Families, toy museums and heritage shops want a ride-on toy that looks and works like one of about 1900: a child's tricycle driven by a hand lever. It is for children of three to six, who row themselves along pavements, yards and hall floors. The mechanism should be in plain view. It must turn without dragging a wheel, and it has no pedals.

It is used outdoors in dry weather, meets the odd shower and is stored under cover. An adult lifts it over steps and into a car. It mates with nothing else. It is a toy, so the mechanical rules of EN 71-1 apply.

We expect to sell 300 a year. The maker is a small general workshop for metal and wood. Within reach it has suppliers for casting, forging, sheet work, machining, tube work, welding, moulding, joinery, upholstery, plating and painting, and the usual trade in standard hardware.

| Need | Target or limit |
|---|---|
| Length × width × height | at most 950 × 600 × 600 mm |
| Mass | at most 9 kg |
| Rider | up to 25 kg |
| Static load on the seat | 500 N, no permanent set |
| Hand pull, both hands together | 150 N, nothing yields |
| Load under either foot | 250 N, nothing yields |
| Mean hand force, level hard floor | at most 40 N |
| Hand stroke | at most 250 mm |
| Travel for one pull and push | at least 0.9 m |
| Steering | at least 30° each way |
| Seat top above floor | at most 450 mm |
| Gaps at moving parts | under 5 mm or over 12 mm |
| Slope, rider seated | stands at 10° |

# The design

**What the child has to give**

Hand force and travel pull against each other. If rolling resistance and friction come to R, one pull and push must supply R times the distance rolled. At the limits, 0.9 m of travel from two 250 mm strokes needs 0.9 / 0.5 = 1.8 R at the hands. A cord and ratchet that drives only on the pull needs 3.6 R, and also a return spring and a freewheel. A crank works on both strokes and returns the lever itself, so I choose a crank.

Its price is two dead centres. Momentum carries the toy over them, but a child who stops on one has to be pushed off, which the buyer has yet to accept. With no freewheel the lever always moves with the wheels, so holding it also slows the toy.

**Rowing at the back, steering at the front**

Both hands are busy, so the feet steer, on rests fixed to the front fork. Driving the front wheel would take the rod through the steering joint, so the drive goes to the rear axle.

One crank turn is one wheel turn, so 0.9 m asks for a rear wheel of at least 287 mm. I take 350 mm, which gives 1.10 m. A front wheel of the same size would have to sit 57 mm further forward to keep its gap to the lever, and would reach another 57 mm beyond that. The length would grow from 913 to 1,027 mm, over the limit. The front wheel is therefore 236 mm.

The rear axle lies 85 mm behind the middle of the seat. Right under it, a dead weight on the seat would tip the toy back at 6°. Moving the seat alone would take away rowing room, since at the end of the pull the grips come back to about 120 mm from its front edge. So the axle sits back, on a longer rod. At 50 to 80 mm the rear seat spring would cover the hanger bolts.

**Lever, rod and crank**

The lever has arms of 278 and 124 mm, and the crank a radius of 45 mm. The lever swings 43°, so the grips move 2 × 278 × sin 21.3° = 202 mm. A pull of 150 N becomes 150 × 278 / 124 = 336 N in the rod and about 15 Nm at the axle, or nearly 16 Nm at the rod's worst angle.

The lever is two S355 strips, 20 × 3 mm, back to back and spread at the foot to straddle the rod. Just above the fulcrum it sees 150 × 264 / 400 = 99 MPa. It swells to 26 mm round the pivot hole. Lever and rod turn on sleeves that their M8 bolts clamp, so the nuts can be tight while the joints stay free.

The crank axle is one 14 mm S355 bar, bent cold. A built-up crank would put joints in the torque path. In return, the rod's closed eye has to travel round the bends. Its bronze bush is therefore only 6 mm long, bored 14.4 mm and well chamfered. Two washers, held by ears pinched up on the crankpin, keep it in place. The eye sweeps a radius of 64 mm and the deck lies 98 mm above the axle, which leaves 34 mm, and 32 mm at the head of a spring bolt.

Clamping collars keep the axle between its hangers and the free wheel in its place. Split pins would need holes, and those are notches in a turning axle: 212 N × 108 mm / 165 mm³ = 139 MPa beside the hangers, where a crack could shed a wheel.

**One wheel drives**

With both rear wheels fast on the axle, a turn of 1 m radius would make them scrub, since their paths differ by 426 mm in every metre. So one hub is pinned to the axle and the other runs free. The 426 mm track makes the toy 516 mm wide over the axle caps.

**Wheels that take torque through thin wire**

A beech disc of 350 × 18 mm weighs 1.2 kg; a wire wheel weighs about 0.7 kg before its tyre. Two discs would use up most of the mass margin and would lose the period look.

The ten spokes of each rear wheel are 4 mm S355 wire, brazed into the hub and plug welded in the rim. They need no tensioning, but they carry the drive in bending: 16 Nm over ten spokes is 1.6 Nm each, at most 1,600 / 6.28 = 255 MPa. Wire of 3 mm has a section modulus of only 2.65 mm³ and would yield. The front wheel carries no drive and has eight 3 mm spokes. Each tyre is a hollow rubber cord held in a channel rim by a wire drawn tight in its bore.

**Deck, hangers and seat**

An 18 mm beech plank, just under 200 mm wide and tapered to the nose, carries everything. Two 25 × 5 mm steel hangers hold the axle, each with a brace that stops it from folding.

The seat stands on two strips of spring steel, 18 × 3 mm, curled up at both ends. Under 500 N the front strip takes 270 N, or 135 N a curl: 135 × 40.5 / 27 = 203 MPa. They are stiff, and most of the comfort comes from the foam pad. The seat top comes to 392 mm.

**Neck, fork and footrests**

A 26 × 6 mm strap, bent to a C, gives the stem two bearings 86 mm apart. Tapered washers brazed to it square its faces to the stem, which leans back 10° to the deck. Two thin nuts, locked against each other, set 0.5 mm of play. The stem's collar is 4 mm high. With 6 mm the fork would be shorter, and the tyre would pass 10.7 mm from the stem's rivet head instead of 12.7 mm.

Leaning back, the stem lets the tyre meet the floor 15 mm behind the steering axis, so that it trails. Leaning as far forward, it would put the tyre about 27 mm ahead, and a slipped foot could let the wheel swing round and throw the child.

The footrests are 10 mm S355 rod with ends hammered flat and riveted to the fork. With 250 N at the outer end of the tread, the 4 mm flat would see 16.3 Nm / 38 mm³ = 429 MPa at its lower rivet hole if the fork leg gave it no support, so it has to lie close against the leg.

**Making 300 a year**

Most straps are laser cut and bent on a brake, which needs no special tooling but asks for one thickness and inside radii of at least that thickness. The fork is different. It is a U 52 mm wide and over 150 mm deep, which leaves a brake's punch no room at the second bend, so it is bent from flat bar round a former. Hubs, stem, caps and sleeves are turned. The axle, rod and footrests are bent from bar. Rims are rolled from channel, welded and drilled. Deck and seat board are routed; grips are turned in beech. Most steel parts are painted, with fits and running faces masked; the stem, sleeves and grip rod are blackened. Bolts, nuts, washers, rivets, clamping collars and spring pins are bought.

**Order of assembly**

1. Braze and weld the wheels in a jig, paint them and wire on the tyres.
2. Rivet the stem to the fork, then the front wheel on its axle, then the footrests.
3. Rivet the braces to the hangers. Thread the rod and its washers along the axle, pinch the ears and slide on the hangers.
4. Bolt the neck and seat springs to the deck. Pass the lever up through the slot and screw its lugs on.
5. Fix the hangers under the deck and join the rod to the lever.
6. Clamp the collars on the axle. Fit the rear wheels, caps and spring pins, then the grips.
7. Pass the stem through the neck and lock its nuts. Bolt on the upholstered seat.

**Check against the brief**

- Size: met, 913 × 516 × 529 mm of 950 × 600 × 600, with the wheel straight and the lever upright.
- Mass: about 7.9 kg, estimated; to be tested, as is lifting it into a car.
- Seat, 500 N: met by calculation, with the load in the middle of the seat. The springs see 203 MPa; hardened spring steel stands over 1,000. The load acts 95 mm ahead of the rear axle, so each rear wheel takes 500 × 525 / 620 / 2 = 212 N, and the axle sees 212 N × 116 mm / 269 mm³ = 91 MPa at the hangers, of 355.
- Hand pull, 150 N: to be tested. The most strained steel, the spokes, sees 255 of 355 MPa, but the fulcrum hangs on four wood screws.
- Foot load, 250 N: to be tested. The footrest relies on the fork leg behind it, and the 4 mm fork has to carry the moment on to the stem. That is 250 N × 97 mm = 24.3 Nm: on the stem's 10 mm spigot alone 247 MPa, over its steel's 235. What the collar takes must be worked out before release, or the stem made of S355.
- Hand force: to be tested. It is 1.10 / 0.404 = 2.7 R, so 40 N allows R = 14.7 N, 4.6% of the loaded weight.
- Stroke: met, 202 mm of 250. Travel: met, 1.10 m for 0.9.
- Steering: met. It turns right round without contact, for 30° each way.
- Seat height: met, 392 mm of 450.
- Finger gaps: missed. The front spokes pass 6.5 mm from the fork, and the fork's crown 5 to 10 mm below the neck. The braces end 13 − 7 = 6 mm above the turning axle and must reach 2 mm lower. Crank and spokes are open. Clear covers must close them off, within the 1.1 kg still free. The fork must be wider, which strains its crown more, until every gap is under 5 or over 12 mm. The shapes of fork and covers have to be worked out. The lever is clear: it stops 12.7 mm from the neck and from the rounded flanks of its 80 mm slot, where a slot of 78 mm would leave 11.8 mm.
- Slope: met against tipping, by calculation from estimated masses. I take 25 kg of dead weight in the middle of the seat, its centre 150 mm above the pad, and the lever pulled back. The common centre lies (25 × 95 + 7.9 × 205) / 32.9 = 121 mm ahead of the rear axle and 467 mm above the floor, so the toy tips back at 14°, and sideways at 19°. But 10° pulls it downhill with 323 N × sin 10° = 56 N, which the lever cannot hold at a dead centre. If it must not roll either, it needs a parking brake; that is a question for the buyer.
- Weather: to be tested. Blackened steel and bare running faces need oil against rust.

Until the finger gaps are put right, the toy does not satisfy EN 71-1, whose other mechanical rules are still to be tested. The wider fork, the longer braces, the covers and the steering stops are not in the model below yet, and they hold up its release.

Other trade-offs remain. The rod's bush has at least 0.4 mm of play, the price of passing the bends. The trailing tyre straightens itself only while the toy rolls forwards; rolling back, the feet must hold it. Nothing stops the steering, so a slipped foot or a kerb can still turn the wheel across and throw the child. Stops just past 30° each way have to be worked out, so that they trap no finger against the fork.

design.py (build123d, millimetres) builds the pieces and their assembly, and ends with product, the parts list, where each made piece names the folder of its shop programs. Its other words: bodies: what moves as one, the first standing still; joins: how the copies of a body hold; joints: a tree, each at 0 in the pose drawn; loops: pins that close a linkage; rolls: how it runs on the floor; order: each copy with the way it comes from, and how far; show: about six seconds of the product at work; along: threaded on before the wire is fixed; seat: steadied by a rider; carries: the load of its use; yearly: how many are made in a year; spec: the ratings, loads, sizes and flows of such a product. Part 1 of 2:

FILE: design.py
"""Child's hand-lever tricycle: plank deck, strap-iron fittings, wire wheels."""
from collections import namedtuple
from math import acos, asin, atan, atan2, cos, degrees, hypot, pi, radians, sin, tan

from build123d import *


# Wheels
Wheel = namedtuple("Wheel", "r tyre rim_w spokes wire collar boss bore")  # tyre, wire: diameters of tyre and spoke; collar: from the wheel's middle; boss: beyond the collar
REAR = Wheel(r=175, tyre=12, rim_w=14, spokes=10, wire=4, collar=22, boss=2.5, bore=14.2)
FRONT = Wheel(r=118, tyre=10, rim_w=12, spokes=8, wire=3, collar=18, boss=2, bore=10)
TRACK = 426
TYRE_BORE, TYRE_WIRE, TYRE_BITE = 3, 1.6, 0.3  # a wire in the tyre's bore is drawn tight, and bites into the rubber
RIM_H, RIM_T = 8, 1.5
SPOKE_PLAY, SPOKE_SUNK = 0.1, 0.4  # play in hub and rim; the outer end lies under the tyre's bed
SPOKE_IN, SPOKE_DRILL = 7, 8  # brazed into the hub's collar
COLLAR_D, COLLAR_W, COLLAR_EDGE = 36, 10, 2.5
BARREL_D, WAIST_D, BARREL_FILLET = 24, 20, 3
DRIVE_BOSS = 14  # the driven hub has a long inner boss for its pin
OIL_HOLE = 3
END_PLAY = 0.5


def hub_length(wheel):
    return 2 * (wheel.collar + wheel.boss) + COLLAR_W


# Crank axle
AXLE_D, AXLE_BORE = 14, REAR.bore  # bright bar, h9, in reamed holes
THROW, THROW_ANGLE = 45, 60  # the stroke ends 14 mm short of the front tyre
AXLE_BEND_R, CRANKPIN_L, AXLE_CHAMFER = 21, 16, 1
EAR_L, EAR_T, EAR_SPAN = 4, 3, 18  # pinched up at each end of the crankpin, to keep the rod between its washers
WASHER_T = 2.5  # ISO 7089
CLAMP_D, CLAMP_L, CLAMP_SLIT = 30, 11, 1.5  # clamping collars, which need no holes in the axle
CLAMP_BORE = AXLE_D - 0.03  # as its screw draws it tight
PIN_D, PIN_L = 4, 20  # ISO 8752 spring pins in the caps
DRIVE_PIN_D, DRIVE_PIN_Z = 5, REAR.collar + (COLLAR_W + DRIVE_BOSS) / 2  # ISO 8752, clear of spokes and rim
CAP_D, CAP_TIP_D, CAP_L = 25, 18, 15
CAP_LAND, CAP_EDGE, CAP_DIMPLE = 4, 2.5, 4
CAP_SEAT, CAP_PIN = 11.5, 5
CAP_Y = TRACK / 2 + hub_length(REAR) / 2 + END_PLAY
AXLE_HALF = CAP_Y + CAP_SEAT - 1

# Deck; x and z of the chassis count from the rear axle
DECK_Z, DECK_T, DECK_EDGE = 98, 18, 3
DECK_TOP = DECK_Z + DECK_T
DECK_SIDE = [(-547, 20, 10), (-495, 49, 150), (-165, 100, 900), (65, 97, 10)]  # corners from nose to tail: x, y, radius
TAIL_X = 121
SLOT_L, SLOT_W = 80, 8  # leaves a finger's room ahead of the lever
SPARE_X = -184  # an empty hole ahead of the seat
M5_HOLE, M6_HOLE, M6_SINK = 5.5, 6.6, 13.4
SCREW_L, SCREW_HOLE, SCREW_SINK = 16, 4.3, 8  # 4 mm wood screws
PILOT_D, PILOT_DEPTH = 2.8, 14
RIVET_D, RIVET_HOLE = 5, 5.3  # with room for the paint

# Hangers and braces
HANGER_W, HANGER_T, HANGER_R = 25, 5, 5
HANGER_Y, HANGER_DROP, HANGER_CORNER = 95, 26, 8
HANGER_RIVETS, HANGER_BOLT_Y = (22, 40), 63
HANGER_TOE_Y = 50
BRACE_W, BRACE_T, BRACE_R = 16, 4, 4
BRACE_X, BRACE_KNEE = 44, 80
BRACE_ROOT, BRACE_LOW, BRACE_CROTCH = 8, 13, 48
BRACE_OUTER_R, BRACE_INNER_R = 90, 40
BRACE_SCREW_Y, BRACE_TOE_Y = 70, 60
AXLE_PLAY = 1  # each side, as the deck swells across its grain
CLAMP_Y = HANGER_Y + HANGER_T + AXLE_PLAY + WASHER_T
HUB_WASHER_Y = TRACK / 2 - hub_length(REAR) / 2 - END_PLAY - WASHER_T

# Neck and steering; heights on the steering axis count from the front axle
FRONT_X, FRONT_Z, RAKE = -622, -28, -10  # the stem leans back, so that the tyre trails
NECK_W, NECK_T, NECK_CORNER = 26, 6, 11
NECK_RISE, NECK_AHEAD, NECK_LIP = 85, 25, 18
NECK_BOLTS = (-532, -485)
NECK_WASHER_T = 3  # DIN 7349; the bolt ends one thread past its lock nut
NECK_END_X = -474
NECK_R = 7.5
STEM_D, STEM_BORE = 14, 14.2
STEM_THREAD, STEM_PITCH, STEM_TIP, STEM_CHAMFER = 12, 1.75, 22, 1.2
STEM_NUT_H = 6  # two ISO 4035 nuts are locked against each other, and set the end play
STEM_SUNK, STEM_RUN_OUT = 2, 3  # the shoulder lies under the washer and carries nothing
STEM_COLLAR_D, STEM_COLLAR_H = 20, 4
SPIGOT_D, SPIGOT_HOLE = 10, 10.1
SPIGOT_HEAD_D, SPIGOT_HEAD_H = 16, 4
BEVEL_D, BEVEL_WALL, BEVEL_T = 25, 5, 3.5
FORK_W, FORK_T, FORK_R = 25, 4, 16
FORK_DROP, FORK_CORNER = 22, 10
FRONT_AXLE_D = FRONT.bore - 0.15  # hollow, on a rivet through both legs of the fork
FRONT_AXLE_L = hub_length(FRONT) + 2 * END_PLAY  # keeps the legs off the hub while the rivet is set
FORK_ROOM = 1  # the axle slips into the narrowest fork as bent
FORK_GAP = FRONT_AXLE_L + FORK_ROOM
AXLE_RIVET_D, AXLE_RIVET_HOLE = 6, 6.2
NECK_LOW = (DECK_TOP - FRONT_Z) / cos(radians(RAKE))
NECK_HIGH = NECK_LOW + (NECK_RISE + NECK_T) / cos(radians(RAKE))
CROWN = NECK_LOW - BEVEL_T - STEM_COLLAR_H
STEM_WASHER_Z = round(NECK_HIGH + BEVEL_T + END_PLAY - CROWN, 1)
STEM_SHOULDER = STEM_WASHER_Z - STEM_SUNK

# Footrests
REST_D, REST_R, REST_CHAMFER = 10, 15, 2
REST_TOP, REST_PALM, REST_RIVETS = 70, 38, (60, 42)
REST_KNEE, REST_RUN, REST_TIP = 19, 46, 18
REST_OUT, REST_UP = 95, 55  # degrees
FLAT_T, FLAT_W, FLAT_BLEND = 0.4, 1.96, 1.2  # a hammered end, in rod diameters
FLAT_CORNER = 9

# Lever and rod
PIVOT_X, PIVOT_Z = -433, 80
LEVER_UP, LEVER_DOWN = 278, 124
LEVER_W, LEVER_T, LEVER_R = 20, 3, 6
LEVER_TOP, LEVER_TOE, LEVER_CORNER = 16, 15, 6
LEVER_BOSS_D, LEVER_BOSS_R = 26, 20  # round the fulcrum, between the lugs
JOGGLE, JOGGLE_FROM, JOGGLE_TO = 2.4, 62, 102
LUG_W, LUG_T, LUG_R = 24, 3, 6
LUG_DROP, LUG_GAP = 16, 6.8
LUG_NECK_Y, LUG_TOE_Y, LUG_CORNER = 16, 36, 3
LUG_SCREW_X, LUG_SCREW_Y = 18, 26
SLEEVE_HOLE, SLEEVE_D, SLEEVE_BORE = 12, 11.85, 8.2  # lever and rod turn on sleeves that their bolts clamp tight
M8_HOLE, PIVOT_L = 8.2, 20
ROD_D, ROD_L = 10, 434
ROD_TOE, ROD_FLAT = 12, 27
BUSH_D, BUSH_BORE, BUSH_L = 20, 14.4, 6  # short, so that it passes the crank's bends
BUSH_CHAMFER = 1.2  # clears the paint inside the crank's bends
EYE_R, EYE_NECK_R, EYE_WRAP = 14, 15, 300
EYE_BORE = BUSH_D + 0.15  # a straight seat as long as the bush, with a gap that draws the braze
EYE_NECK = degrees(acos(EYE_NECK_R / (EYE_NECK_R + EYE_R)))

# Grips
GRIP_L, GRIP_BORE = 112, 8.2
GRIP_D, GRIP_WAIST_D, GRIP_END_D = 25, 20, 17
GRIP_FLANGE_D, GRIP_FLANGE_W = 32, 4
GRIP_COVE, GRIP_NOSE = 10, 8
TIE_D = 8  # the rod through both grips
TIE_HOLE = 8.4  # in the lever, with room for the paint
TIE_HEAD_D, TIE_HEAD_H, TIE_DOME_H = 11.5, 2.5, 3.5
GRIP_WASHER_T = 1.6  # ISO 7089
TIE_HALF = LEVER_T + GRIP_L + GRIP_WASHER_T

# Seat
SPRING_XS = (-141, -19)  # the rear one clears the hanger bolts
SPRING_W, SPRING_T, SPRING_R = 18, 3, 27
SPRING_HALF, SPRING_END_Y, SEAT_BOLT_Y = 72, 50, 60
SPRING_H = 2 * (SPRING_R + SPRING_T)
SEAT_FRONT, SEAT_SHOULDER_X, SEAT_CORNER_X, SEAT_BACK = -113, -73, 107, 113
SEAT_HALF, SEAT_CORNER_R = 85, 6
SEAT_X = -85  # the seat's own x counts from here, ahead of the rear axle
BOARD_T, BOLT_NECK_R = 9, 1.5
LEATHER, HEM = 1, 15
SEAT_Z = DECK_TOP + SPRING_H + LEATHER
PAD_PEAK_X = -20
PAD_ROWS = [(0, 1), (10, 0.9), (20, 0.74), (29, 0.52), (33.5, 0.27), (35, 0.08)]  # height, share of the outline

CRANK_ANGLE, STEER = 248, 12
FREE_WHEEL_ANGLE, FRONT_WHEEL_ANGLE = 78, 60
TILT = degrees(asin((REAR.r - FRONT.r) / hypot(FRONT_X, FRONT_Z)) - atan(FRONT_Z / FRONT_X))

ON_BASE = (Align.CENTER, Align.CENTER, Align.MIN)
UNDER_TOP = (Align.CENTER, Align.CENTER, Align.MAX)
FROM_LEFT = (Align.MIN, Align.CENTER)
FLIP = Rot(180, 0, 0)


def polar(r, angle):
    return Vector(r * cos(radians(angle)), r * sin(radians(angle)))


def strap(points, radius, t, w):
    """A flat bar, w wide along y, bent through points (x, z) of its middle with this inside radius."""
    with BuildPart() as bar:
        with BuildLine(Plane.XZ) as middle:
            FilletPolyline(*points, radius=radius + t / 2)
        with BuildSketch(Plane(middle.line @ 0, x_dir=(0, 1, 0), z_dir=middle.line % 0)):
            Rectangle(w, t)
        sweep(path=middle.line)
    return bar.part


def bent_path(start, heading, moves):
    """The middle line of a rod in the XY plane; a move is a length or (angle to the left, radius)."""
    at = Vector(start)
    with BuildLine() as path:
        for move in moves:
            if isinstance(move, tuple):
                at = JernArc(at, polar(1, heading), move[1], move[0]) @ 1
                heading += move[0]
            else:
                at = Line(at, at + polar(move, heading)) @ 1
    return path.wire()


def bent_rod(d, path):
    with BuildPart() as rod:
        with BuildSketch(Plane(path @ 0, z_dir=path % 0)):
            Circle(d / 2)
        sweep(path=path)
    return rod.part


def flat_end(d, length, offset=0):
    """A rod's end hammered flat and rounded: from x = 0, thin along z, and blending into the round."""
    with BuildPart() as end:
        with BuildSketch(Plane.YZ.offset(length)):
            with Locations((0, offset)):
                Rectangle(FLAT_W * d, FLAT_T * d)
        with BuildSketch(Plane.YZ.offset(length + FLAT_BLEND * d)):
            Circle(d / 2)
        loft()
        with Locations((length / 2, 0, offset)):
            Box(length, FLAT_W * d, FLAT_T * d)
        fillet(end.edges().filter_by(Axis.Z).group_by(Axis.X)[0], FLAT_CORNER)
    return end.part


def button(d, height):
    """A domed head on z = 0."""
    with BuildPart() as head:
        with BuildSketch(Plane.XZ):
            with BuildLine():
                TangentArc((0, height), (d / 2, 0), tangent=(1, 0))
                Polyline((d / 2, 0), (0, 0), (0, height))
            make_face()
        revolve()
    return head.part


def rivet_end(d, head_d, height, riveted):
    """The head that is set on a pin's end, or the plain end that it is set from."""
    head = button(head_d, height)
    return head if riveted else Solid.make_cylinder(d / 2, head.volume / (pi * d ** 2 / 4))


def bed_r(wheel):
    return wheel.r - wheel.tyre


def spoke_line(wheel):
    """Lean of a spoke, and its free length from the rim's bed to the collar."""
    run = bed_r(wheel) - COLLAR_D / 2
    return degrees(atan(wheel.collar / run)), hypot(wheel.collar, run)


def spoke_places(wheel, sunk=0):
    """Each spoke's frame, z outward, sunk below the rim's bed; the spokes take the two collars in turn."""
    lean = spoke_line(wheel)[0]
    return [Rot(0, 0, 360 * k / wheel.spokes) * Pos(bed_r(wheel), 0, 0) * Rot(0, 90 + lean * (-1) ** k, 0) * Pos(0, 0, -sunk)
            for k in range(wheel.spokes)]


def spoke_mouths(wheel):
    return spoke_places(wheel, spoke_line(wheel)[1])


def spoke_length(wheel):
    return round(spoke_line(wheel)[1] - SPOKE_SUNK + SPOKE_IN, 1)


def spoke(wheel):
    with BuildPart() as wire:
        Cylinder(wheel.wire / 2, spoke_length(wheel), align=UNDER_TOP)
    return wire.part


def rim(wheel):
    with BuildPart() as hoop:
        with BuildSketch(Plane.XZ):
            with Locations((bed_r(wheel) - RIM_T, 0)):
                Rectangle(RIM_H, wheel.rim_w, align=FROM_LEFT)
            with Locations((bed_r(wheel), 0)):
                Rectangle(RIM_H, wheel.rim_w - 2 * RIM_T, align=FROM_LEFT, mode=Mode.SUBTRACT)
        revolve()
        with Locations(*spoke_places(wheel)):
            Cylinder((wheel.wire + SPOKE_PLAY) / 2, 4 * RIM_T, mode=Mode.SUBTRACT)
    return hoop.part


def tyre_r(wheel):
    return wheel.r - wheel.tyre / 2


def tyre(wheel):
    """Hollow rubber cord; it lies on the rim's bed and is squeezed between the flanges."""
    with BuildPart() as ring:
        Torus(tyre_r(wheel), wheel.tyre / 2)
        Torus(tyre_r(wheel), TYRE_BORE / 2, mode=Mode.SUBTRACT)
    return ring.part


def tyre_wire_r(wheel):
    return tyre_r(wheel) - (TYRE_BORE - TYRE_WIRE) / 2 - TYRE_BITE


def tyre_wire(wheel):
    with BuildPart() as ring:
        Torus(tyre_wire_r(wheel), TYRE_WIRE / 2)
    return ring.part


def hub_section(wheel):
    """(r, z): a waisted barrel between two collars."""
    inner = wheel.collar - COLLAR_W / 2
    with BuildSketch() as half:
        with BuildLine():
            ThreePointArc((BARREL_D / 2, -inner), (WAIST_D / 2, 0), (BARREL_D / 2, inner))
            Polyline((BARREL_D / 2, inner), (0, inner), (0, -inner), (BARREL_D / 2, -inner))
        make_face()
        with Locations((0, wheel.collar), (0, -wheel.collar)):
            Rectangle(COLLAR_D / 2, COLLAR_W, align=FROM_LEFT)
        with Locations((0, wheel.collar + wheel.boss), (0, -wheel.collar - wheel.boss)):
            Rectangle(BARREL_D / 2, COLLAR_W, align=FROM_LEFT)
        fillet(half.vertices().group_by(Axis.X)[-1], COLLAR_EDGE)
        fillet([v for v in half.vertices() if abs(v.X - BARREL_D / 2) < 0.01 and abs(v.Y) < wheel.collar], BARREL_FILLET)
    return half.face()


def hub(wheel, bore, boss):
    """boss: how far the barrel stands out of the upper collar."""
    with BuildPart() as barrel:
        with BuildSketch(Plane.XZ):
            add(hub_section(wheel))
        revolve()
        with Locations((0, 0, wheel.collar + COLLAR_W / 2)):
            Cylinder(BARREL_D / 2, boss, align=ON_BASE)
        Hole(bore / 2)
        with Locations(*spoke_mouths(wheel)):
            Cylinder((wheel.wire + SPOKE_PLAY) / 2, 2 * SPOKE_DRILL, mode=Mode.SUBTRACT)
    return barrel.part


def running_hub(wheel):
    with BuildPart() as part:
        add(hub(wheel, wheel.bore, wheel.boss))
        with Locations(Plane.YZ):
            Cylinder(OIL_HOLE / 2, WAIST_D, align=ON_BASE, mode=Mode.SUBTRACT)
    return part.part


def make_rear_hub():
    return running_hub(REAR)


def make_front_hub():
    return running_hub(FRONT)


def make_driven_hub():
    """Reamed to a push fit on the axle, and pinned through its long boss."""
    with BuildPart() as part:
        add(hub(REAR, AXLE_D, DRIVE_BOSS))
        with Locations(Plane.YZ * Pos(0, DRIVE_PIN_Z)):
            Hole(DRIVE_PIN_D / 2)
    return part.part


def make_rear_spoke():
    return spoke(REAR)


def make_front_spoke():
    return spoke(FRONT)


def make_rear_rim():
    return rim(REAR)


def make_front_rim():
    return rim(FRONT)


def make_rear_tyre():
    return tyre(REAR)


def make_front_tyre():
    return tyre(FRONT)


def make_rear_tyre_wire():
    return tyre_wire(REAR)


def make_front_tyre_wire():
    return tyre_wire(FRONT)


def axle_moves():
    setback = AXLE_BEND_R * tan(radians(THROW_ANGLE / 2))
    web = THROW / sin(radians(THROW_ANGLE)) - 2 * setback
    journal = AXLE_HALF - CRANKPIN_L / 2 - 2 * setback - THROW / tan(radians(THROW_ANGLE))
    out, back = (-THROW_ANGLE, AXLE_BEND_R), (THROW_ANGLE, AXLE_BEND_R)
    return [journal, out, web, back, CRANKPIN_L, back, web, out, journal]


AXLE_HOLES = [(-CAP_Y - CAP_PIN, PIN_D), (DRIVE_PIN_Z - TRACK / 2, DRIVE_PIN_D), (CAP_Y + CAP_PIN, PIN_D)]


def make_crank_axle(pinched=True):
    """Along z, with the throw toward +x; the ears are pinched up once the rod and its washers are on."""
    with BuildPart() as part:
        add(Plane.XZ * bent_rod(AXLE_D, bent_path((0, -AXLE_HALF), 90, axle_moves())))
        chamfer(part.faces().filter_by(Plane.XY).edges(), AXLE_CHAMFER)
        for z, d in AXLE_HOLES:
            with Locations((0, 0, z)):
                Cylinder(d / 2, 2 * AXLE_D, rotation=(0, 90, 0), mode=Mode.SUBTRACT)
        if pinched:
            with Locations(*[(THROW, 0, side * (CRANKPIN_L + EAR_L) / 2) for side in (-1, 1)]):
                Box(EAR_T, EAR_SPAN, EAR_L)
    return part.part


def make_axle_cap():
    with BuildPart() as part:
        Cylinder(CAP_D / 2, CAP_LAND, align=ON_BASE)
        with Locations((0, 0, CAP_LAND)):
            Cone(CAP_D / 2, CAP_TIP_D / 2, CAP_L - CAP_LAND, align=ON_BASE)
        fillet(part.edges().sort_by(Axis.Z)[-1], CAP_EDGE)
        Cylinder(AXLE_BORE / 2, CAP_SEAT, align=ON_BASE, mode=Mode.SUBTRACT)
        with Locations((0, 0, CAP_L)):
            Cone(0, CAP_DIMPLE / 2, CAP_DIMPLE / 2 * tan(radians(30)), align=UNDER_TOP, mode=Mode.SUBTRACT)
        with Locations(Plane.YZ * Pos(0, CAP_PIN)):
            Hole(PIN_D / 2)
    return part.part


def deck_outline():
    side = [(x, y) for x, y, _ in DECK_SIDE]
    other = [(x, -y) for x, y in reversed(side)]
    with BuildSketch() as plan:
        with BuildLine():
            Polyline(*other, *side)
            ThreePointArc(side[-1], (TAIL_X, 0), other[0])
        make_face()
        for x, _, radius in DECK_SIDE:
            fillet([v for v in plan.vertices() if abs(v.X - x) < 0.01], radius)
    return plan.face()


DECK_BOLTS = [(x, 0) for x in (*NECK_BOLTS, SPARE_X, *SPRING_XS)]
HANGER_BOLTS = [(0, side * HANGER_BOLT_Y) for side in (-1, 1)]
LUG_SCREWS = [(PIVOT_X + a * LUG_SCREW_X, b * LUG_SCREW_Y) for a in (-1, 1) for b in (-1, 1)]
BRACE_SCREWS = [(a * BRACE_X, b * BRACE_SCREW_Y) for a in (-1, 1) for b in (-1, 1)]


def make_deck():
    with BuildPart() as part:
        extrude(deck_outline(), DECK_T, dir=(0, 0, 1))
        fillet(part.edges().group_by(Axis.Z)[-1], DECK_EDGE)
        with BuildSketch():
            with Locations((PIVOT_X, 0)):
                SlotOverall(SLOT_L, SLOT_W)
            with Locations(*DECK_BOLTS):
                Circle(M6_HOLE / 2)
        extrude(amount=DECK_T, mode=Mode.SUBTRACT)
        with Locations(*[(x, y, DECK_T) for x, y in HANGER_BOLTS]):
            CounterSinkHole(M6_HOLE / 2, M6_SINK / 2, counter_sink_angle=90)
        with Locations(*LUG_SCREWS, *BRACE_SCREWS):
            Cylinder(PILOT_D / 2, PILOT_DEPTH, align=ON_BASE, mode=Mode.SUBTRACT)
    return part.part


# Hanger, brace and lug: x runs across the tricycle from its middle
HANGER_PATH = [(HANGER_Y + HANGER_T / 2, -HANGER_DROP), (HANGER_Y + HANGER_T / 2, DECK_Z - HANGER_T / 2), (HANGER_TOE_Y, DECK_Z - HANGER_T / 2)]
BRACE_PATH = [(HANGER_Y - BRACE_T / 2, BRACE_KNEE), (HANGER_Y - BRACE_T / 2, DECK_Z - BRACE_T / 2), (BRACE_TOE_Y, DECK_Z - BRACE_T / 2)]
LUG_PATH = [((LUG_GAP + LUG_T) / 2, PIVOT_Z - LUG_DROP), ((LUG_GAP + LUG_T) / 2, DECK_Z - LUG_T / 2), (LUG_TOE_Y, DECK_Z - LUG_T / 2)]


def make_hanger():
    with BuildPart() as part:
        add(strap(HANGER_PATH, HANGER_R, HANGER_T, HANGER_W))
        fillet(part.edges().filter_by(Axis.X).group_by(Axis.Z)[0], HANGER_CORNER)
        with Locations(Plane.YZ):
            Hole(AXLE_BORE / 2)
            with Locations(*[(0, z) for z in HANGER_RIVETS]):
                Hole(RIVET_HOLE / 2)
        with Locations((HANGER_BOLT_Y, 0, DECK_Z)):
            Hole(M6_HOLE / 2)
    return part.part

def brace_lyre():
    """The brace's two curved legs, up to their straight ends."""
    with BuildSketch() as lyre:
        with BuildLine():
            outer = RadiusArc((BRACE_X + BRACE_W / 2, BRACE_KNEE), (BRACE_ROOT, BRACE_LOW), BRACE_OUTER_R)
            inner = RadiusArc((BRACE_X - BRACE_W / 2, BRACE_KNEE), (0, BRACE_CROTCH), BRACE_INNER_R)
            Line(outer @ 0, inner @ 0)
            Polyline(outer @ 1, (0, BRACE_LOW), inner @ 1)
        make_face()
        mirror(about=Plane.YZ)
    return lyre.face()


def make_brace():
    with BuildPart() as part:
        with BuildSketch(Plane.YZ.offset(HANGER_Y - BRACE_T)):
            add(brace_lyre())
            with Locations(*[(0, z) for z in HANGER_RIVETS]):
                Circle(RIVET_HOLE / 2, mode=Mode.SUBTRACT)
        extrude(amount=BRACE_T)
        with Locations((0, BRACE_X), (0, -BRACE_X)):
            add(strap(BRACE_PATH, BRACE_R, BRACE_T, BRACE_W))
        with Locations(*[Pos(BRACE_SCREW_Y, y, DECK_Z - BRACE_T) * FLIP for y in (BRACE_X, -BRACE_X)]):
            CounterSinkHole(SCREW_HOLE / 2, SCREW_SINK / 2, counter_sink_angle=90)
    return part.part

def make_fulcrum_lug():
    with BuildPart() as part:
        add(strap(LUG_PATH, LUG_R, LUG_T, LUG_W))
        with BuildSketch(Plane.XY.offset(DECK_Z)):
            with Locations((LUG_SCREW_Y, 0)):
                RectangleRounded(LUG_TOE_Y - LUG_NECK_Y, 2 * LUG_SCREW_X + LUG_TOE_Y - LUG_NECK_Y, LUG_CORNER)
        extrude(amount=-LUG_T)
        with Locations(Plane.YZ * Pos(0, PIVOT_Z)):
            Cylinder(M8_HOLE / 2, 2 * LUG_NECK_Y, mode=Mode.SUBTRACT)
        with Locations(*[Pos(LUG_SCREW_Y, y, DECK_Z - LUG_T) * FLIP for y in (LUG_SCREW_X, -LUG_SCREW_X)]):
            CounterSinkHole(SCREW_HOLE / 2, SCREW_SINK / 2, counter_sink_angle=90)
    return part.part


def stem_x(z):
    return FRONT_X - (z - FRONT_Z) * tan(radians(RAKE))


NECK_Z = (DECK_TOP + NECK_T / 2, DECK_TOP + NECK_T / 2 + NECK_RISE)
NECK_PATH = [(NECK_END_X, NECK_Z[0]), *[(stem_x(z) - NECK_AHEAD, z) for z in NECK_Z], (stem_x(NECK_Z[1]) + NECK_LIP, NECK_Z[1])]
STEERING_AXIS = Pos(FRONT_X, 0, FRONT_Z) * Rot(0, -RAKE, 0)


def make_neck():
    with BuildPart() as part:
        add(strap(NECK_PATH, NECK_R, NECK_T, NECK_W))
        fillet(part.edges().filter_by(Axis.Z).group_by(Axis.Z)[-1], NECK_CORNER)
        with Locations(STEERING_AXIS):
            Cylinder(STEM_BORE / 2, 2 * NECK_HIGH, align=ON_BASE, mode=Mode.SUBTRACT)
        with Locations(*[(x, 0, DECK_TOP + NECK_T) for x in NECK_BOLTS]):
            Hole(M6_HOLE / 2)
    return part.part


def make_bevel_washer():
    """Squares the neck's face to the leaning stem; a mandrel in the stem's bores places it for brazing."""
    with BuildPart() as part:
        Cylinder(BEVEL_D / 2, 2 * BEVEL_T, align=ON_BASE)
        Hole(BEVEL_D / 2 - BEVEL_WALL)
        split(bisect_by=Plane(Pos(0, 0, BEVEL_T) * Rot(0, RAKE, 0)), keep=Keep.BOTTOM)
    return part.part


FORK_PATH = [(side * (FORK_GAP + FORK_T) / 2, z) for side, z in ((-1, -FORK_DROP), (-1, CROWN - FORK_T / 2), (1, CROWN - FORK_T / 2), (1, -FORK_DROP))]


def make_fork():
    """The axle runs along x."""
    with BuildPart() as part:
        add(strap(FORK_PATH, FORK_R, FORK_T, FORK_W))
        fillet(part.edges().filter_by(Axis.X).group_by(Axis.Z)[0], FORK_CORNER)
        with Locations((0, 0, CROWN)):
            Hole(SPIGOT_HOLE / 2)
        with Locations(Plane.YZ):
            Hole(AXLE_RIVET_HOLE / 2)
            with Locations(*[(0, z) for z in REST_RIVETS]):
                Hole(RIVET_HOLE / 2)
    return part.part


def make_stem(riveted=True):
    """Stands on the fork's crown at z = 0; its spigot is riveted over below."""
    with BuildPart() as part:
        Cylinder(STEM_THREAD / 2, STEM_SHOULDER + STEM_TIP, align=ON_BASE)
        chamfer(part.edges().sort_by(Axis.Z)[-1], STEM_CHAMFER)
        Cylinder(STEM_D / 2, STEM_SHOULDER, align=ON_BASE)
        Cylinder(STEM_COLLAR_D / 2, STEM_COLLAR_H, align=ON_BASE)
        Cylinder(SPIGOT_D / 2, FORK_T, align=UNDER_TOP)
        with Locations(Pos(0, 0, -FORK_T) * FLIP):
            add(rivet_end(SPIGOT_D, SPIGOT_HEAD_D, SPIGOT_HEAD_H, riveted))
    return part.part


def sleeve(d, bore, length):
    with BuildPart() as part:
        Cylinder(d / 2, length)
        Hole(bore / 2)
    return part.part


def make_front_axle():
    return sleeve(FRONT_AXLE_D, AXLE_RIVET_HOLE, FRONT_AXLE_L)


REST_MOVES = [REST_TOP - REST_KNEE, (REST_OUT, REST_R), REST_RUN, (REST_UP, REST_R), REST_TIP]


def make_footrest():
    """The palm runs along x from its end, its back on z = -REST_D / 2; the rest stands out toward +z."""
    round_from = REST_PALM + FLAT_BLEND * REST_D
    with BuildPart() as part:
        add(Plane.XZ * bent_rod(REST_D, bent_path((round_from, 0), 0, [REST_MOVES[0] - round_from, *REST_MOVES[1:]])))
        chamfer(part.faces().filter_by(GeomType.PLANE).sort_by(Axis.Z)[-1].edges(), REST_CHAMFER)
        add(flat_end(REST_D, REST_PALM, (FLAT_T - 1) * REST_D / 2))
        with Locations(*[(REST_TOP - z, 0) for z in REST_RIVETS]):
            Cylinder(RIVET_HOLE / 2, 2 * REST_D, mode=Mode.SUBTRACT)
    return part.part


LEVER_PATH = [(x, z + LEVER_T / 2) for x, z in ((LEVER_UP + LEVER_TOP, 0), (-JOGGLE_FROM, 0), (-JOGGLE_TO, JOGGLE), (-LEVER_DOWN - LEVER_TOE, JOGGLE))]


def lever_boss():
    """The strip swells round its fulcrum, to make up for the hole."""
    with BuildSketch() as boss:
        Rectangle(2 * LEVER_BOSS_D, LEVER_W)
        Circle(LEVER_BOSS_D / 2)
        fillet([v for v in boss.vertices() if 0 < abs(v.X) < LEVER_W / 2], LEVER_BOSS_R)
    return boss.face()


def make_lever_strip():
    """Two of these, back to back, make the lever and its forked foot; the fulcrum is at the origin."""
    with BuildPart() as part:
        add(strap(LEVER_PATH, LEVER_R, LEVER_T, LEVER_W))
        ends = part.edges().filter_by(Axis.Z).group_by(Axis.X)
        fillet(ends[0] + ends[-1], LEVER_CORNER)
        extrude(lever_boss(), LEVER_T, dir=(0, 0, 1))
        Hole(SLEEVE_HOLE / 2)
        with Locations((-LEVER_DOWN, 0)):
            Hole(M8_HOLE / 2)
        with Locations((LEVER_UP, 0)):
            Hole(TIE_HOLE / 2)
    return part.part


def make_fulcrum_sleeve():
    return sleeve(SLEEVE_D, SLEEVE_BORE, LUG_GAP)


def make_rod_sleeve():
    return sleeve(SLEEVE_D, SLEEVE_BORE, 2 * JOGGLE)


ROD_MOVES = [ROD_TOE + ROD_L - (EYE_NECK_R + EYE_R) * sin(radians(EYE_NECK)), (-EYE_NECK, EYE_NECK_R), (EYE_WRAP, EYE_R)]


def make_connecting_rod():
    """Runs along x from its flat end; the eye is curled, then bored for its bush, and the braze fills the crotch at its end."""
    round_from = ROD_FLAT + FLAT_BLEND * ROD_D
    with BuildPart() as part:
        add(bent_rod(ROD_D, bent_path((round_from, 0), 0, [ROD_MOVES[0] - round_from, *ROD_MOVES[1:]])))
        add(flat_end(ROD_D, ROD_FLAT))
        with Locations((ROD_TOE, 0)):
            Hole(SLEEVE_HOLE / 2)
        with Locations((ROD_TOE + ROD_L, 0)):
            Hole(EYE_BORE / 2)
    return part.part


def make_rod_bush():
    with BuildPart() as part:
        add(sleeve(BUSH_D, BUSH_BORE, BUSH_L))
        chamfer(part.edges().filter_by(GeomType.CIRCLE).group_by(SortBy.RADIUS)[0], BUSH_CHAMFER)
    return part.part


def grip_profile():
    """(r, z) from the flange to the outer end."""
    with BuildLine() as line:
        waist, belly = (GRIP_WAIST_D / 2, GRIP_FLANGE_W + GRIP_COVE), (GRIP_D / 2, GRIP_L - GRIP_NOSE)
        Line((GRIP_FLANGE_D / 2, 0), (GRIP_FLANGE_D / 2, GRIP_FLANGE_W))
        shank = Line(waist, belly)
        TangentArc(waist, (GRIP_FLANGE_D / 2, GRIP_FLANGE_W), tangent=-(shank % 0))
        TangentArc(belly, (GRIP_END_D / 2, GRIP_L), tangent=shank % 1)
    return line.wire()


def make_grip():
    with BuildPart() as part:
        with BuildSketch(Plane.XZ):
            with BuildLine():
                add(grip_profile())
                Polyline((GRIP_END_D / 2, GRIP_L), (GRIP_BORE / 2, GRIP_L), (GRIP_BORE / 2, 0), (GRIP_FLANGE_D / 2, 0))
            make_face()
        revolve()
    return part.part


def make_grip_rod(riveted=True):
    """Headed at one end, and riveted over its washer at the other."""
    with BuildPart() as part:
        Cylinder(TIE_D / 2, 2 * TIE_HALF)
        with Locations((0, 0, -TIE_HALF)):
            Cylinder(TIE_HEAD_D / 2, TIE_HEAD_H, align=UNDER_TOP)
        with Locations((0, 0, TIE_HALF)):
            add(rivet_end(TIE_D, TIE_HEAD_D, TIE_DOME_H, riveted))
    return part.part


def make_seat_spring():
    """Lies along x on z = 0."""
    with BuildPart() as part:
        with BuildSketch(Plane.XZ):
            with Locations((0, SPRING_R + SPRING_T)):
                SlotCenterToCenter(2 * SPRING_HALF, SPRING_H)
                SlotCenterToCenter(2 * SPRING_HALF, 2 * SPRING_R, mode=Mode.SUBTRACT)
            with Locations((0, 2 * SPRING_R)):
                Rectangle(2 * SPRING_END_Y, SPRING_R, mode=Mode.SUBTRACT)
        extrude(amount=SPRING_W / 2, both=True)
        Hole(M6_HOLE / 2)
        with Locations(*[(side * SEAT_BOLT_Y, 0, SPRING_H) for side in (-1, 1)]):
            Hole(M5_HOLE / 2, SPRING_T)
    return part.part


def seat_outline(grow=0):
    with BuildSketch() as plan:
        with BuildLine():
            front = ThreePointArc((SEAT_SHOULDER_X, SEAT_HALF), (SEAT_FRONT, 0), (SEAT_SHOULDER_X, -SEAT_HALF))
            back = ThreePointArc((SEAT_CORNER_X, -SEAT_HALF), (SEAT_BACK, 0), (SEAT_CORNER_X, SEAT_HALF))
            Line(front @ 1, back @ 0)
            Line(back @ 1, front @ 0)
        make_face()
        fillet(plan.vertices(), SEAT_CORNER_R)
        if grow:
            offset(amount=grow)
    return plan.face()


SEAT_BOLTS = [(x - SEAT_X, side * SEAT_BOLT_Y) for x in SPRING_XS for side in (-1, 1)]


def make_seat_board():
    with BuildPart() as part:
        extrude(seat_outline(), BOARD_T, dir=(0, 0, 1))
        with BuildSketch():
            with Locations(*SEAT_BOLTS):
                RectangleRounded(M5_HOLE, M5_HOLE, BOLT_NECK_R)  # holds a carriage bolt's neck
        extrude(amount=BOARD_T, mode=Mode.SUBTRACT)
    return part.part


def dome(grow=0):
    """The cushion's swell above the board."""
    plan, crown = seat_outline(grow), PAD_ROWS[-1][0]
    middle = (PAD_PEAK_X, 0, 0)
    with BuildPart() as part:
        loft([Pos(0, 0, BOARD_T + z * (1 + grow / crown)) * scale(plan, share, about=middle, mode=Mode.PRIVATE) for z, share in PAD_ROWS])
    return part.part


def make_seat_pad():
    return dome()


def cushion(grow, below):
    with BuildPart() as part:
        add(dome(grow))
        extrude(Pos(0, 0, -below) * seat_outline(grow), BOARD_T + below, dir=(0, 0, 1))
    return part.part


def hem_edge():
    with BuildSketch() as plan:
        add(seat_outline(-HEM))
        fillet(plan.vertices(), HEM)
    return plan.face()


def make_seat_cover():
    with BuildPart() as part:
        add(cushion(LEATHER, LEATHER))
        add(cushion(0, 0), mode=Mode.SUBTRACT)
        extrude(hem_edge(), LEATHER, dir=(0, 0, -1), mode=Mode.SUBTRACT)  # the hem is turned under the board
    return part.part


# Bought parts


def dome_bolt(length):
    with BuildPart() as part:
        add(button(14, 3.6))
        with Locations((0, 0, 1.8)):
            Box(1.4, 14, 2, align=ON_BASE, mode=Mode.SUBTRACT)
        Cylinder(3, length, align=UNDER_TOP)
    return part.part


def hex_bolt(d, flats, height, length):
    with BuildPart() as part:
        with BuildSketch():
            RegularPolygon(flats / 2, 6, major_radius=False)
        extrude(amount=height)
        Cylinder(d / 2, length, align=UNDER_TOP)
    return part.part


def carriage_bolt():
    with BuildPart() as part:
        add(button(13, 3))
        with BuildSketch():
            RectangleRounded(5.4, 5.4, BOLT_NECK_R)
        extrude(amount=-4)
        Cylinder(2.5, 20, align=UNDER_TOP)
    return part.part


def sunk_screw(d, head_d, length):
    with BuildPart() as part:
        Cone(d / 2, head_d / 2, (head_d - d) / 2, align=UNDER_TOP)
        Cylinder(d / 2, length, align=UNDER_TOP)
    return part.part


def nut(d, flats, height, sides=4):
    with BuildPart() as part:
        with BuildSketch():
            RegularPolygon(flats / 2, sides, major_radius=False, rotation=180 / sides)
            Circle(d / 2, mode=Mode.SUBTRACT)
        extrude(amount=height)
    return part.part


def washer(bore, d, t):
    with BuildPart() as part:
        Cylinder(d / 2, t, align=ON_BASE)
        Hole(bore / 2)
    return part.part


def rivet(d, grip):
    with BuildPart() as part:
        Cylinder(d / 2, grip, align=UNDER_TOP)
        with Locations(Pos(0, 0, 0), Pos(0, 0, -grip) * FLIP):
            add(button(1.75 * d, 0.6 * d))
    return part.part


def clamp_collar():
    """Slit on one side, where its screw draws it tight on the axle."""
    with BuildPart() as part:
        add(washer(CLAMP_BORE, CLAMP_D, CLAMP_L))
        with Locations((CLAMP_D / 2, 0, CLAMP_L / 2)):
            Box(CLAMP_D, CLAMP_SLIT, 2 * CLAMP_L, mode=Mode.SUBTRACT)
    return part.part


# Places. Wheels, crank, lever and rod have their pin's axis along z, toward the near side
CHASSIS = Pos(0, 0, REAR.r) * Rot(0, -TILT, 0)
SIDE = CHASSIS * Rot(90, 0, 0)
ACROSS = [CHASSIS * Rot(0, 0, angle) for angle in (-90, 90)]
HEAD = CHASSIS * STEERING_AXIS
FORK = HEAD * Rot(0, 0, STEER - 90)
FORK_SIDES = [FORK * Rot(0, 0, angle) * Pos((FORK_GAP + 2 * FORK_T + REST_D) / 2, 0, REST_TOP) * Rot(0, 90, 0) for angle in (0, 180)]
FRONT_WHEEL = HEAD * Rot(0, 0, STEER) * Rot(90, 0, 0) * Rot(0, 0, FRONT_WHEEL_ANGLE)
CRANK = SIDE * Rot(0, 0, CRANK_ANGLE)
FREE_WHEEL = SIDE * Pos(0, 0, TRACK / 2) * Rot(0, 0, FREE_WHEEL_ANGLE)
DRIVEN_WHEEL = CRANK * Pos(0, 0, -TRACK / 2)
CRANKPIN, FULCRUM = polar(THROW, CRANK_ANGLE), Vector(PIVOT_X, PIVOT_Z)
REACH = CRANKPIN - FULCRUM
FOOT_ANGLE = degrees(atan2(REACH.Y, REACH.X) - acos((LEVER_DOWN ** 2 + REACH.length ** 2 - ROD_L ** 2) / (2 * LEVER_DOWN * REACH.length)))
FOOT = FULCRUM + polar(LEVER_DOWN, FOOT_ANGLE)
LEVER = SIDE * Pos(FULCRUM) * Rot(0, 0, FOOT_ANGLE + 180)
ROD = SIDE * Pos(FOOT) * Rot(0, 0, degrees(atan2((CRANKPIN - FOOT).Y, (CRANKPIN - FOOT).X))) * Pos(-ROD_TOE, 0)
HANDLE = LEVER * Pos(LEVER_UP, 0)
PIVOTS = [(SIDE * Pos(FULCRUM), LUG_GAP / 2 + LUG_T), (LEVER * Pos(-LEVER_DOWN, 0) * FLIP, JOGGLE + LEVER_T)]  # with half of what the bolt clamps
SEAT = CHASSIS * Pos(SEAT_X, 0, SEAT_Z)

if __name__ == "__main__":
    rear_rim, rear_tyre, rear_wire, rear_spoke, front_spoke = make_rear_rim(), make_rear_tyre(), make_rear_tyre_wire(), make_rear_spoke(), make_front_spoke()
    hanger, brace, lug, spring, bevel, rest = make_hanger(), make_brace(), make_fulcrum_lug(), make_seat_spring(), make_bevel_washer(), make_footrest()
    cap, strip, grip = make_axle_cap(), make_lever_strip(), make_grip()
    rear_wheels, axle_ends = (FREE_WHEEL, DRIVEN_WHEEL), (CRANK, CRANK * FLIP)
    assembly = Compound(children=[
        CHASSIS * Pos(0, 0, DECK_Z) * make_deck(),  # Deck-1
        CHASSIS * make_neck(),  # Neck-1
        *[CHASSIS * Pos(x, 0, DECK_TOP + NECK_T) * dome_bolt(35) for x in NECK_BOLTS],  # Neck bolt
        *[CHASSIS * Pos(x, 0, DECK_Z) * FLIP * washer(6.4, 17, NECK_WASHER_T) for x in NECK_BOLTS],  # Neck washer
        *[CHASSIS * Pos(x, 0, DECK_Z - NECK_WASHER_T) * FLIP * nut(6, 10, 7, 6) for x in NECK_BOLTS],  # Neck nut
        *[side * hanger for side in ACROSS],  # Hanger
        *[side * brace for side in ACROSS],  # Brace
        *[side * Pos(HANGER_Y + HANGER_T, 0, z) * Rot(0, 90, 0) * rivet(RIVET_D, HANGER_T + BRACE_T) for side in ACROSS for z in HANGER_RIVETS],  # Brace rivet
        *[CHASSIS * Pos(x, y, DECK_TOP) * sunk_screw(6, M6_SINK, 30) for x, y in HANGER_BOLTS],  # Hanger bolt
        *[CHASSIS * Pos(x, y, DECK_Z - HANGER_T) * FLIP * nut(6, 10, 5) for x, y in HANGER_BOLTS],  # Square nut M6
        *[CHASSIS * Pos(x, y, DECK_Z - BRACE_T) * FLIP * sunk_screw(4, SCREW_SINK, SCREW_L) for x, y in BRACE_SCREWS],  # Wood screw
        *[CHASSIS * Pos(PIVOT_X, 0) * Rot(0, 0, angle) * lug for angle in (-90, 90)],  # Fulcrum lug
        *[CHASSIS * Pos(x, y, DECK_Z - LUG_T) * FLIP * sunk_screw(4, SCREW_SINK, SCREW_L) for x, y in LUG_SCREWS],  # Wood screw
        *[CHASSIS * Pos(x, 0, DECK_TOP) * Rot(0, 0, 90) * spring for x in SPRING_XS],  # Seat spring
        *[CHASSIS * Pos(x, 0, DECK_Z) * FLIP * dome_bolt(30) for x in SPRING_XS],  # Spring bolt
        *[CHASSIS * Pos(x, 0, DECK_TOP + SPRING_T) * nut(6, 10, 5) for x in SPRING_XS],  # Square nut M6
        SEAT * make_seat_board(),  # Seat board-1
        SEAT * make_seat_pad(),  # Seat pad-1
        SEAT * make_seat_cover(),  # Seat cover-1
        *[SEAT * Pos(x, y, BOARD_T) * carriage_bolt() for x, y in SEAT_BOLTS],  # Seat bolt
        *[SEAT * Pos(x, y) * FLIP * washer(5.3, 10, LEATHER) for x, y in SEAT_BOLTS],  # Seat washer
        *[SEAT * Pos(x, y, -LEATHER - SPRING_T) * FLIP * nut(5, 8, 4) for x, y in SEAT_BOLTS],  # Square nut M5
        CRANK * make_crank_axle(),  # Crank axle-1

        *[end * Pos(0, 0, HANGER_Y + HANGER_T + AXLE_PLAY) * washer(15, 28, WASHER_T) for end in axle_ends],  # Axle washer
        CRANK * Pos(0, 0, HUB_WASHER_Y) * washer(15, 28, WASHER_T),  # Axle washer-3
        *[end * Pos(THROW, 0, CRANKPIN_L / 2 - WASHER_T) * washer(15, 28, WASHER_T) for end in axle_ends],  # Axle washer
        *[end * Pos(0, 0, CLAMP_Y) * clamp_collar() for end in axle_ends],  # Clamp collar
        CRANK * Pos(0, 0, HUB_WASHER_Y - CLAMP_L) * clamp_collar(),  # Clamp collar-3
        *[CRANK * Pos(0, 0, z) * Cylinder(PIN_D / 2, PIN_L, rotation=(0, 90, 0)) for z, d in AXLE_HOLES if d == PIN_D],  # Spring pin
        DRIVEN_WHEEL * Pos(0, 0, DRIVE_PIN_Z) * Cylinder(DRIVE_PIN_D / 2, BARREL_D, rotation=(0, 90, 0)),  # Drive pin-1

        *[end * Pos(0, 0, CAP_Y) * cap for end in axle_ends],  # Axle cap
        FREE_WHEEL * make_rear_hub(),  # Rear hub-1
        DRIVEN_WHEEL * make_driven_hub(),  # Driven hub-1
        *[at * rear_rim for at in rear_wheels],  # Rear rim
        *[at * rear_tyre for at in rear_wheels],  # Rear tyre
        *[at * rear_wire for at in rear_wheels],  # Rear tyre wire
        *[wheel * at * rear_spoke for wheel in rear_wheels for at in spoke_places(REAR, SPOKE_SUNK)],  # Rear spoke
        FORK * make_fork(),  # Fork-1
        FORK * Pos(0, 0, CROWN) * make_stem(),  # Stem-1
        HEAD * Pos(0, 0, NECK_LOW - BEVEL_T) * bevel,  # Bevel washer-1
        HEAD * Pos(0, 0, NECK_HIGH + BEVEL_T) * Rot(0, 180, 0) * bevel,  # Bevel washer-2
        FORK * Pos(0, 0, CROWN + STEM_WASHER_Z) * washer(13, 24, WASHER_T),  # Stem washer-1
        *[FORK * Pos(0, 0, CROWN + STEM_WASHER_Z + WASHER_T + z) * nut(12, 18, STEM_NUT_H, 6) for z in (0, STEM_NUT_H)],  # Stem nut
        *[side * rest for side in FORK_SIDES],  # Footrest
        *[side * Pos(REST_TOP - z, 0, (FLAT_T - 0.5) * REST_D) * rivet(RIVET_D, FORK_T + FLAT_T * REST_D) for side in FORK_SIDES for z in REST_RIVETS],  # Footrest rivet
        FORK * Rot(0, 90, 0) * make_front_axle(),  # Front axle-1
        FORK * Rot(0, 90, 0) * Pos(0, 0, FORK_GAP / 2 + FORK_T) * rivet(AXLE_RIVET_D, FORK_GAP + 2 * FORK_T),  # Axle rivet-1
        FRONT_WHEEL * make_front_hub(),  # Front hub-1
        FRONT_WHEEL * make_front_rim(),  # Front rim-1
        FRONT_WHEEL * make_front_tyre(),  # Front tyre-1
        FRONT_WHEEL * make_front_tyre_wire(),  # Front tyre wire-1
        *[FRONT_WHEEL * at * front_spoke for at in spoke_places(FRONT, SPOKE_SUNK)],  # Front spoke
        *[side * strip for side in (LEVER, LEVER * FLIP)],  # Lever strip
        *[side * Pos(0, 0, LEVER_T) * grip for side in (HANDLE, HANDLE * FLIP)],  # Grip
        *[side * Pos(0, 0, LEVER_T + GRIP_L) * washer(8.4, 16, GRIP_WASHER_T) for side in (HANDLE, HANDLE * FLIP)],  # Grip washer
        HANDLE * make_grip_rod(),  # Grip rod-1
        SIDE * Pos(FULCRUM) * make_fulcrum_sleeve(),  # Fulcrum sleeve-1
        LEVER * Pos(-LEVER_DOWN, 0) * make_rod_sleeve(),  # Rod sleeve-1
        *[at * Pos(0, 0, half) * hex_bolt(8, 13, 5.3, PIVOT_L) for at, half in PIVOTS],  # Pivot bolt
        *[at * FLIP * Pos(0, 0, half) * nut(8, 13, 6.5) for at, half in PIVOTS],  # Square nut M8
        ROD * make_connecting_rod(),  # Connecting rod-1
        ROD * Pos(ROD_TOE + ROD_L, 0) * make_rod_bush(),  # Rod bush-1
    ])


STEEL, STRONG_STEEL, BRONZE, RUBBER = "mild steel S235", "structural steel S355", "phosphor bronze", "rubber NR"
IRON = "#2b2624 paint"
DECK_STAIN, GRIP_STAIN = "walnut", "rosewood"  # beech, stained to these tones and varnished
HIDE = "#17191b plastic"  # black finished leather


def made(name, material=STEEL, finish=IRON, **more):
    return {name: {"folder": name.lower().replace(" ", "_"), "material": material, "finish": finish, **more}}


def bought(name, sold_as, **more):
    return {name: {"bought": sold_as, "finish": "blackened steel", **more}}


def thread(male, d, pitch, z0, z1):
    return {"male": male, "d": d, "pitch": pitch, "from": [0, 0, z0], "to": [0, 0, z1]}


def copies(name, first, last=None):
    return [f"{name}-{k}" for k in range(first, (last or first) + 1)]


def way(place, direction=(0, 0, 1)):
    return (place * Pos(direction)).position - place.position


def put(what, direction, travel=40):
    return {"put": [what] if isinstance(what, str) else what, "from": direction, "travel": travel}


def hinge(name, on, moves, place, **more):
    return {"name": name, "type": "hinge", "on": on, "moves": moves, "at": place.position, "axis": way(place), **more}


def wheel_copies(hub_copy, end, k, wheel):
    return [hub_copy, *[f"{end} {piece}-{k}" for piece in ("rim", "tyre", "tyre wire")], *copies(f"{end} spoke", (k - 1) * wheel.spokes + 1, k * wheel.spokes)]


def wheel_joins(hub_copy, rim_copy, tyre_copy, wire_copy, *spokes):
    """Spokes are brazed in the hub and TIG plug welded in the rim, flush with its bed.
    The wire presses the tyre into the rim with about 1250 N all round, and so it drives by friction."""
    return [*[[copy, hub_copy, "solder"] for copy in spokes], *[[copy, rim_copy, "weld"] for copy in spokes], [wire_copy, tyre_copy, "tie"]]


def laced(name, parts, place, wheel):
    """A jig holds hub and rim true while the spokes are joined. After painting, the tyre's wire is drawn to 200 N and its ends are silver soldered."""
    hub_copy, rim_copy, tyre_copy, wire_copy, *spokes = parts
    return {"group": name, "steps": [
        {"put": [hub_copy]}, put(rim_copy, way(place)),
        *[put(copy, way(place * at), wheel.r) for copy, at in zip(spokes, spoke_places(wheel))],
        {"put": [tyre_copy], "in_place": "wound"}, {"put": [wire_copy], "in_place": "threaded"}]}


FRONT_PARTS = wheel_copies("Front hub-1", "Front", 1, FRONT)
FREE_PARTS, DRIVEN_PARTS = wheel_copies("Rear hub-1", "Rear", 1, REAR), wheel_copies("Driven hub-1", "Rear", 2, REAR)
UP, NEAR, STEM_UP, FORK_X, PIN_WAY = way(CHASSIS), way(SIDE), way(HEAD), way(FORK, (1, 0, 0)), way(CRANK, (1, 0, 0))
DOWN, FAR = -UP, -NEAR

product = {
    "name": "Child's hand-lever tricycle",
    "yearly": 300,
    "pieces": {
        **made("Deck", "beech", DECK_STAIN), **made("Hanger"), **made("Brace"), **made("Fulcrum lug", STRONG_STEEL),
        **made("Neck", STRONG_STEEL),  # S355MC, the cold-forming grade, for its tight bends
        **made("Seat spring", "spring steel"), **made("Seat board", "plywood", "plywood"),
        **made("Seat pad", "foam", "grey foam"), **made("Seat cover", "leather", HIDE),
        **made("Crank axle", STRONG_STEEL, set=True), **made("Axle cap"), **made("Connecting rod"), **made("Lever strip", STRONG_STEEL),
        **made("Grip", "beech", GRIP_STAIN), **made("Grip rod", finish="blackened steel", set=True),
        **made("Fulcrum sleeve", STRONG_STEEL, "blackened steel"), **made("Rod sleeve", STRONG_STEEL, "blackened steel"), **made("Rod bush", BRONZE, "bronze"),
        **made("Fork", STRONG_STEEL), **made("Footrest", STRONG_STEEL), **made("Bevel washer"), **made("Front axle", STRONG_STEEL, "blackened steel"),
        **made("Stem", finish="blackened steel", set=True, threads=[thread(True, STEM_THREAD, STEM_PITCH, STEM_SHOULDER + STEM_RUN_OUT, STEM_SHOULDER + STEM_TIP)]),
        **made("Rear hub"), **made("Driven hub"), **made("Front hub"),
        **made("Rear spoke", STRONG_STEEL), **made("Front spoke", STRONG_STEEL),
        **made("Rear rim", STRONG_STEEL), **made("Front rim", STRONG_STEEL),
        **made("Rear tyre", RUBBER, "black rubber"), **made("Front tyre", RUBBER, "black rubber"),
        **made("Rear tyre wire", finish="zinc steel"), **made("Front tyre wire", finish="zinc steel"),
        **bought("Neck bolt", "slotted mushroom-head bolt M6x35", material="steel", threads=[thread(True, 6, 1, 0, -35)]),
        **bought("Spring bolt", "slotted mushroom-head bolt M6x30", material="steel", threads=[thread(True, 6, 1, 0, -30)]),
        **bought("Seat bolt", "carriage bolt DIN 603 M5x20", material="steel", threads=[thread(True, 5, 0.8, -5, -20)]),
        **bought("Square nut M5", "square nut DIN 557 M5, thread lock", material="steel", threads=[thread(False, 5, 0.8, 0, 4)]),
        **bought("Square nut M6", "square nut DIN 557 M6, thread lock", material="steel", threads=[thread(False, 6, 1, 0, 5)]),
        **bought("Square nut M8", "square nut DIN 557 M8, thread lock", material="steel", threads=[thread(False, 8, 1.25, 0, 6.5)]),
        **bought("Clamp collar", f"one-piece clamping collar {AXLE_D}x{CLAMP_D}x{CLAMP_L}", material="steel"),
        **bought("Spring pin", f"spring pin ISO 8752 {PIN_D}x{PIN_L}", material="spring steel"),
        **bought("Drive pin", f"spring pin ISO 8752 {DRIVE_PIN_D}x{BARREL_D}", material="spring steel"),
        **bought("Hanger bolt", "ISO10642 M6x30"), **bought("Wood screw", f"WOOD 4x{SCREW_L}"),
        **bought("Stem nut", "ISO4035 M12"), **bought("Pivot bolt", f"ISO4017 M8x{PIVOT_L}"),
        **bought("Neck washer", "heavy washer DIN 7349 M6", material="steel"), **bought("Neck nut", "ISO7040 M6"),
        **bought("Grip washer", "ISO7089 M8"), **bought("Seat washer", "ISO7089 M5"),
        **bought("Stem washer", "ISO7089 M12"), **bought("Axle washer", "ISO7089 M14"),
        **bought("Brace rivet", f"RIVET {RIVET_D}x{HANGER_T + BRACE_T}"),
        **bought("Axle rivet", f"RIVET {AXLE_RIVET_D}x{FORK_GAP + 2 * FORK_T:g}"),
        **bought("Footrest rivet", f"RIVET {RIVET_D}x{FORK_T + FLAT_T * REST_D:g}"),
    },
    "bodies": {
        "frame": ["Deck-1"],
        "crank": ["Crank axle-1", *copies("Axle washer", 1, 5), *copies("Clamp collar", 1, 3), *copies("Spring pin", 1, 2), "Drive pin-1",
                  *copies("Axle cap", 1, 2), *DRIVEN_PARTS],
        "free wheel": FREE_PARTS,
        "lever": [*copies("Lever strip", 1, 2), *copies("Grip", 1, 2), *copies("Grip washer", 1, 2), "Grip rod-1", "Rod sleeve-1", "Pivot bolt-2", "Square nut M8-2"],
        "rod": ["Connecting rod-1", "Rod bush-1"],
        "fork": ["Fork-1", "Stem-1", "Stem washer-1", *copies("Stem nut", 1, 2), *copies("Footrest", 1, 2), *copies("Footrest rivet", 1, 4), "Front axle-1", "Axle rivet-1"],
        "front wheel": FRONT_PARTS,
    },
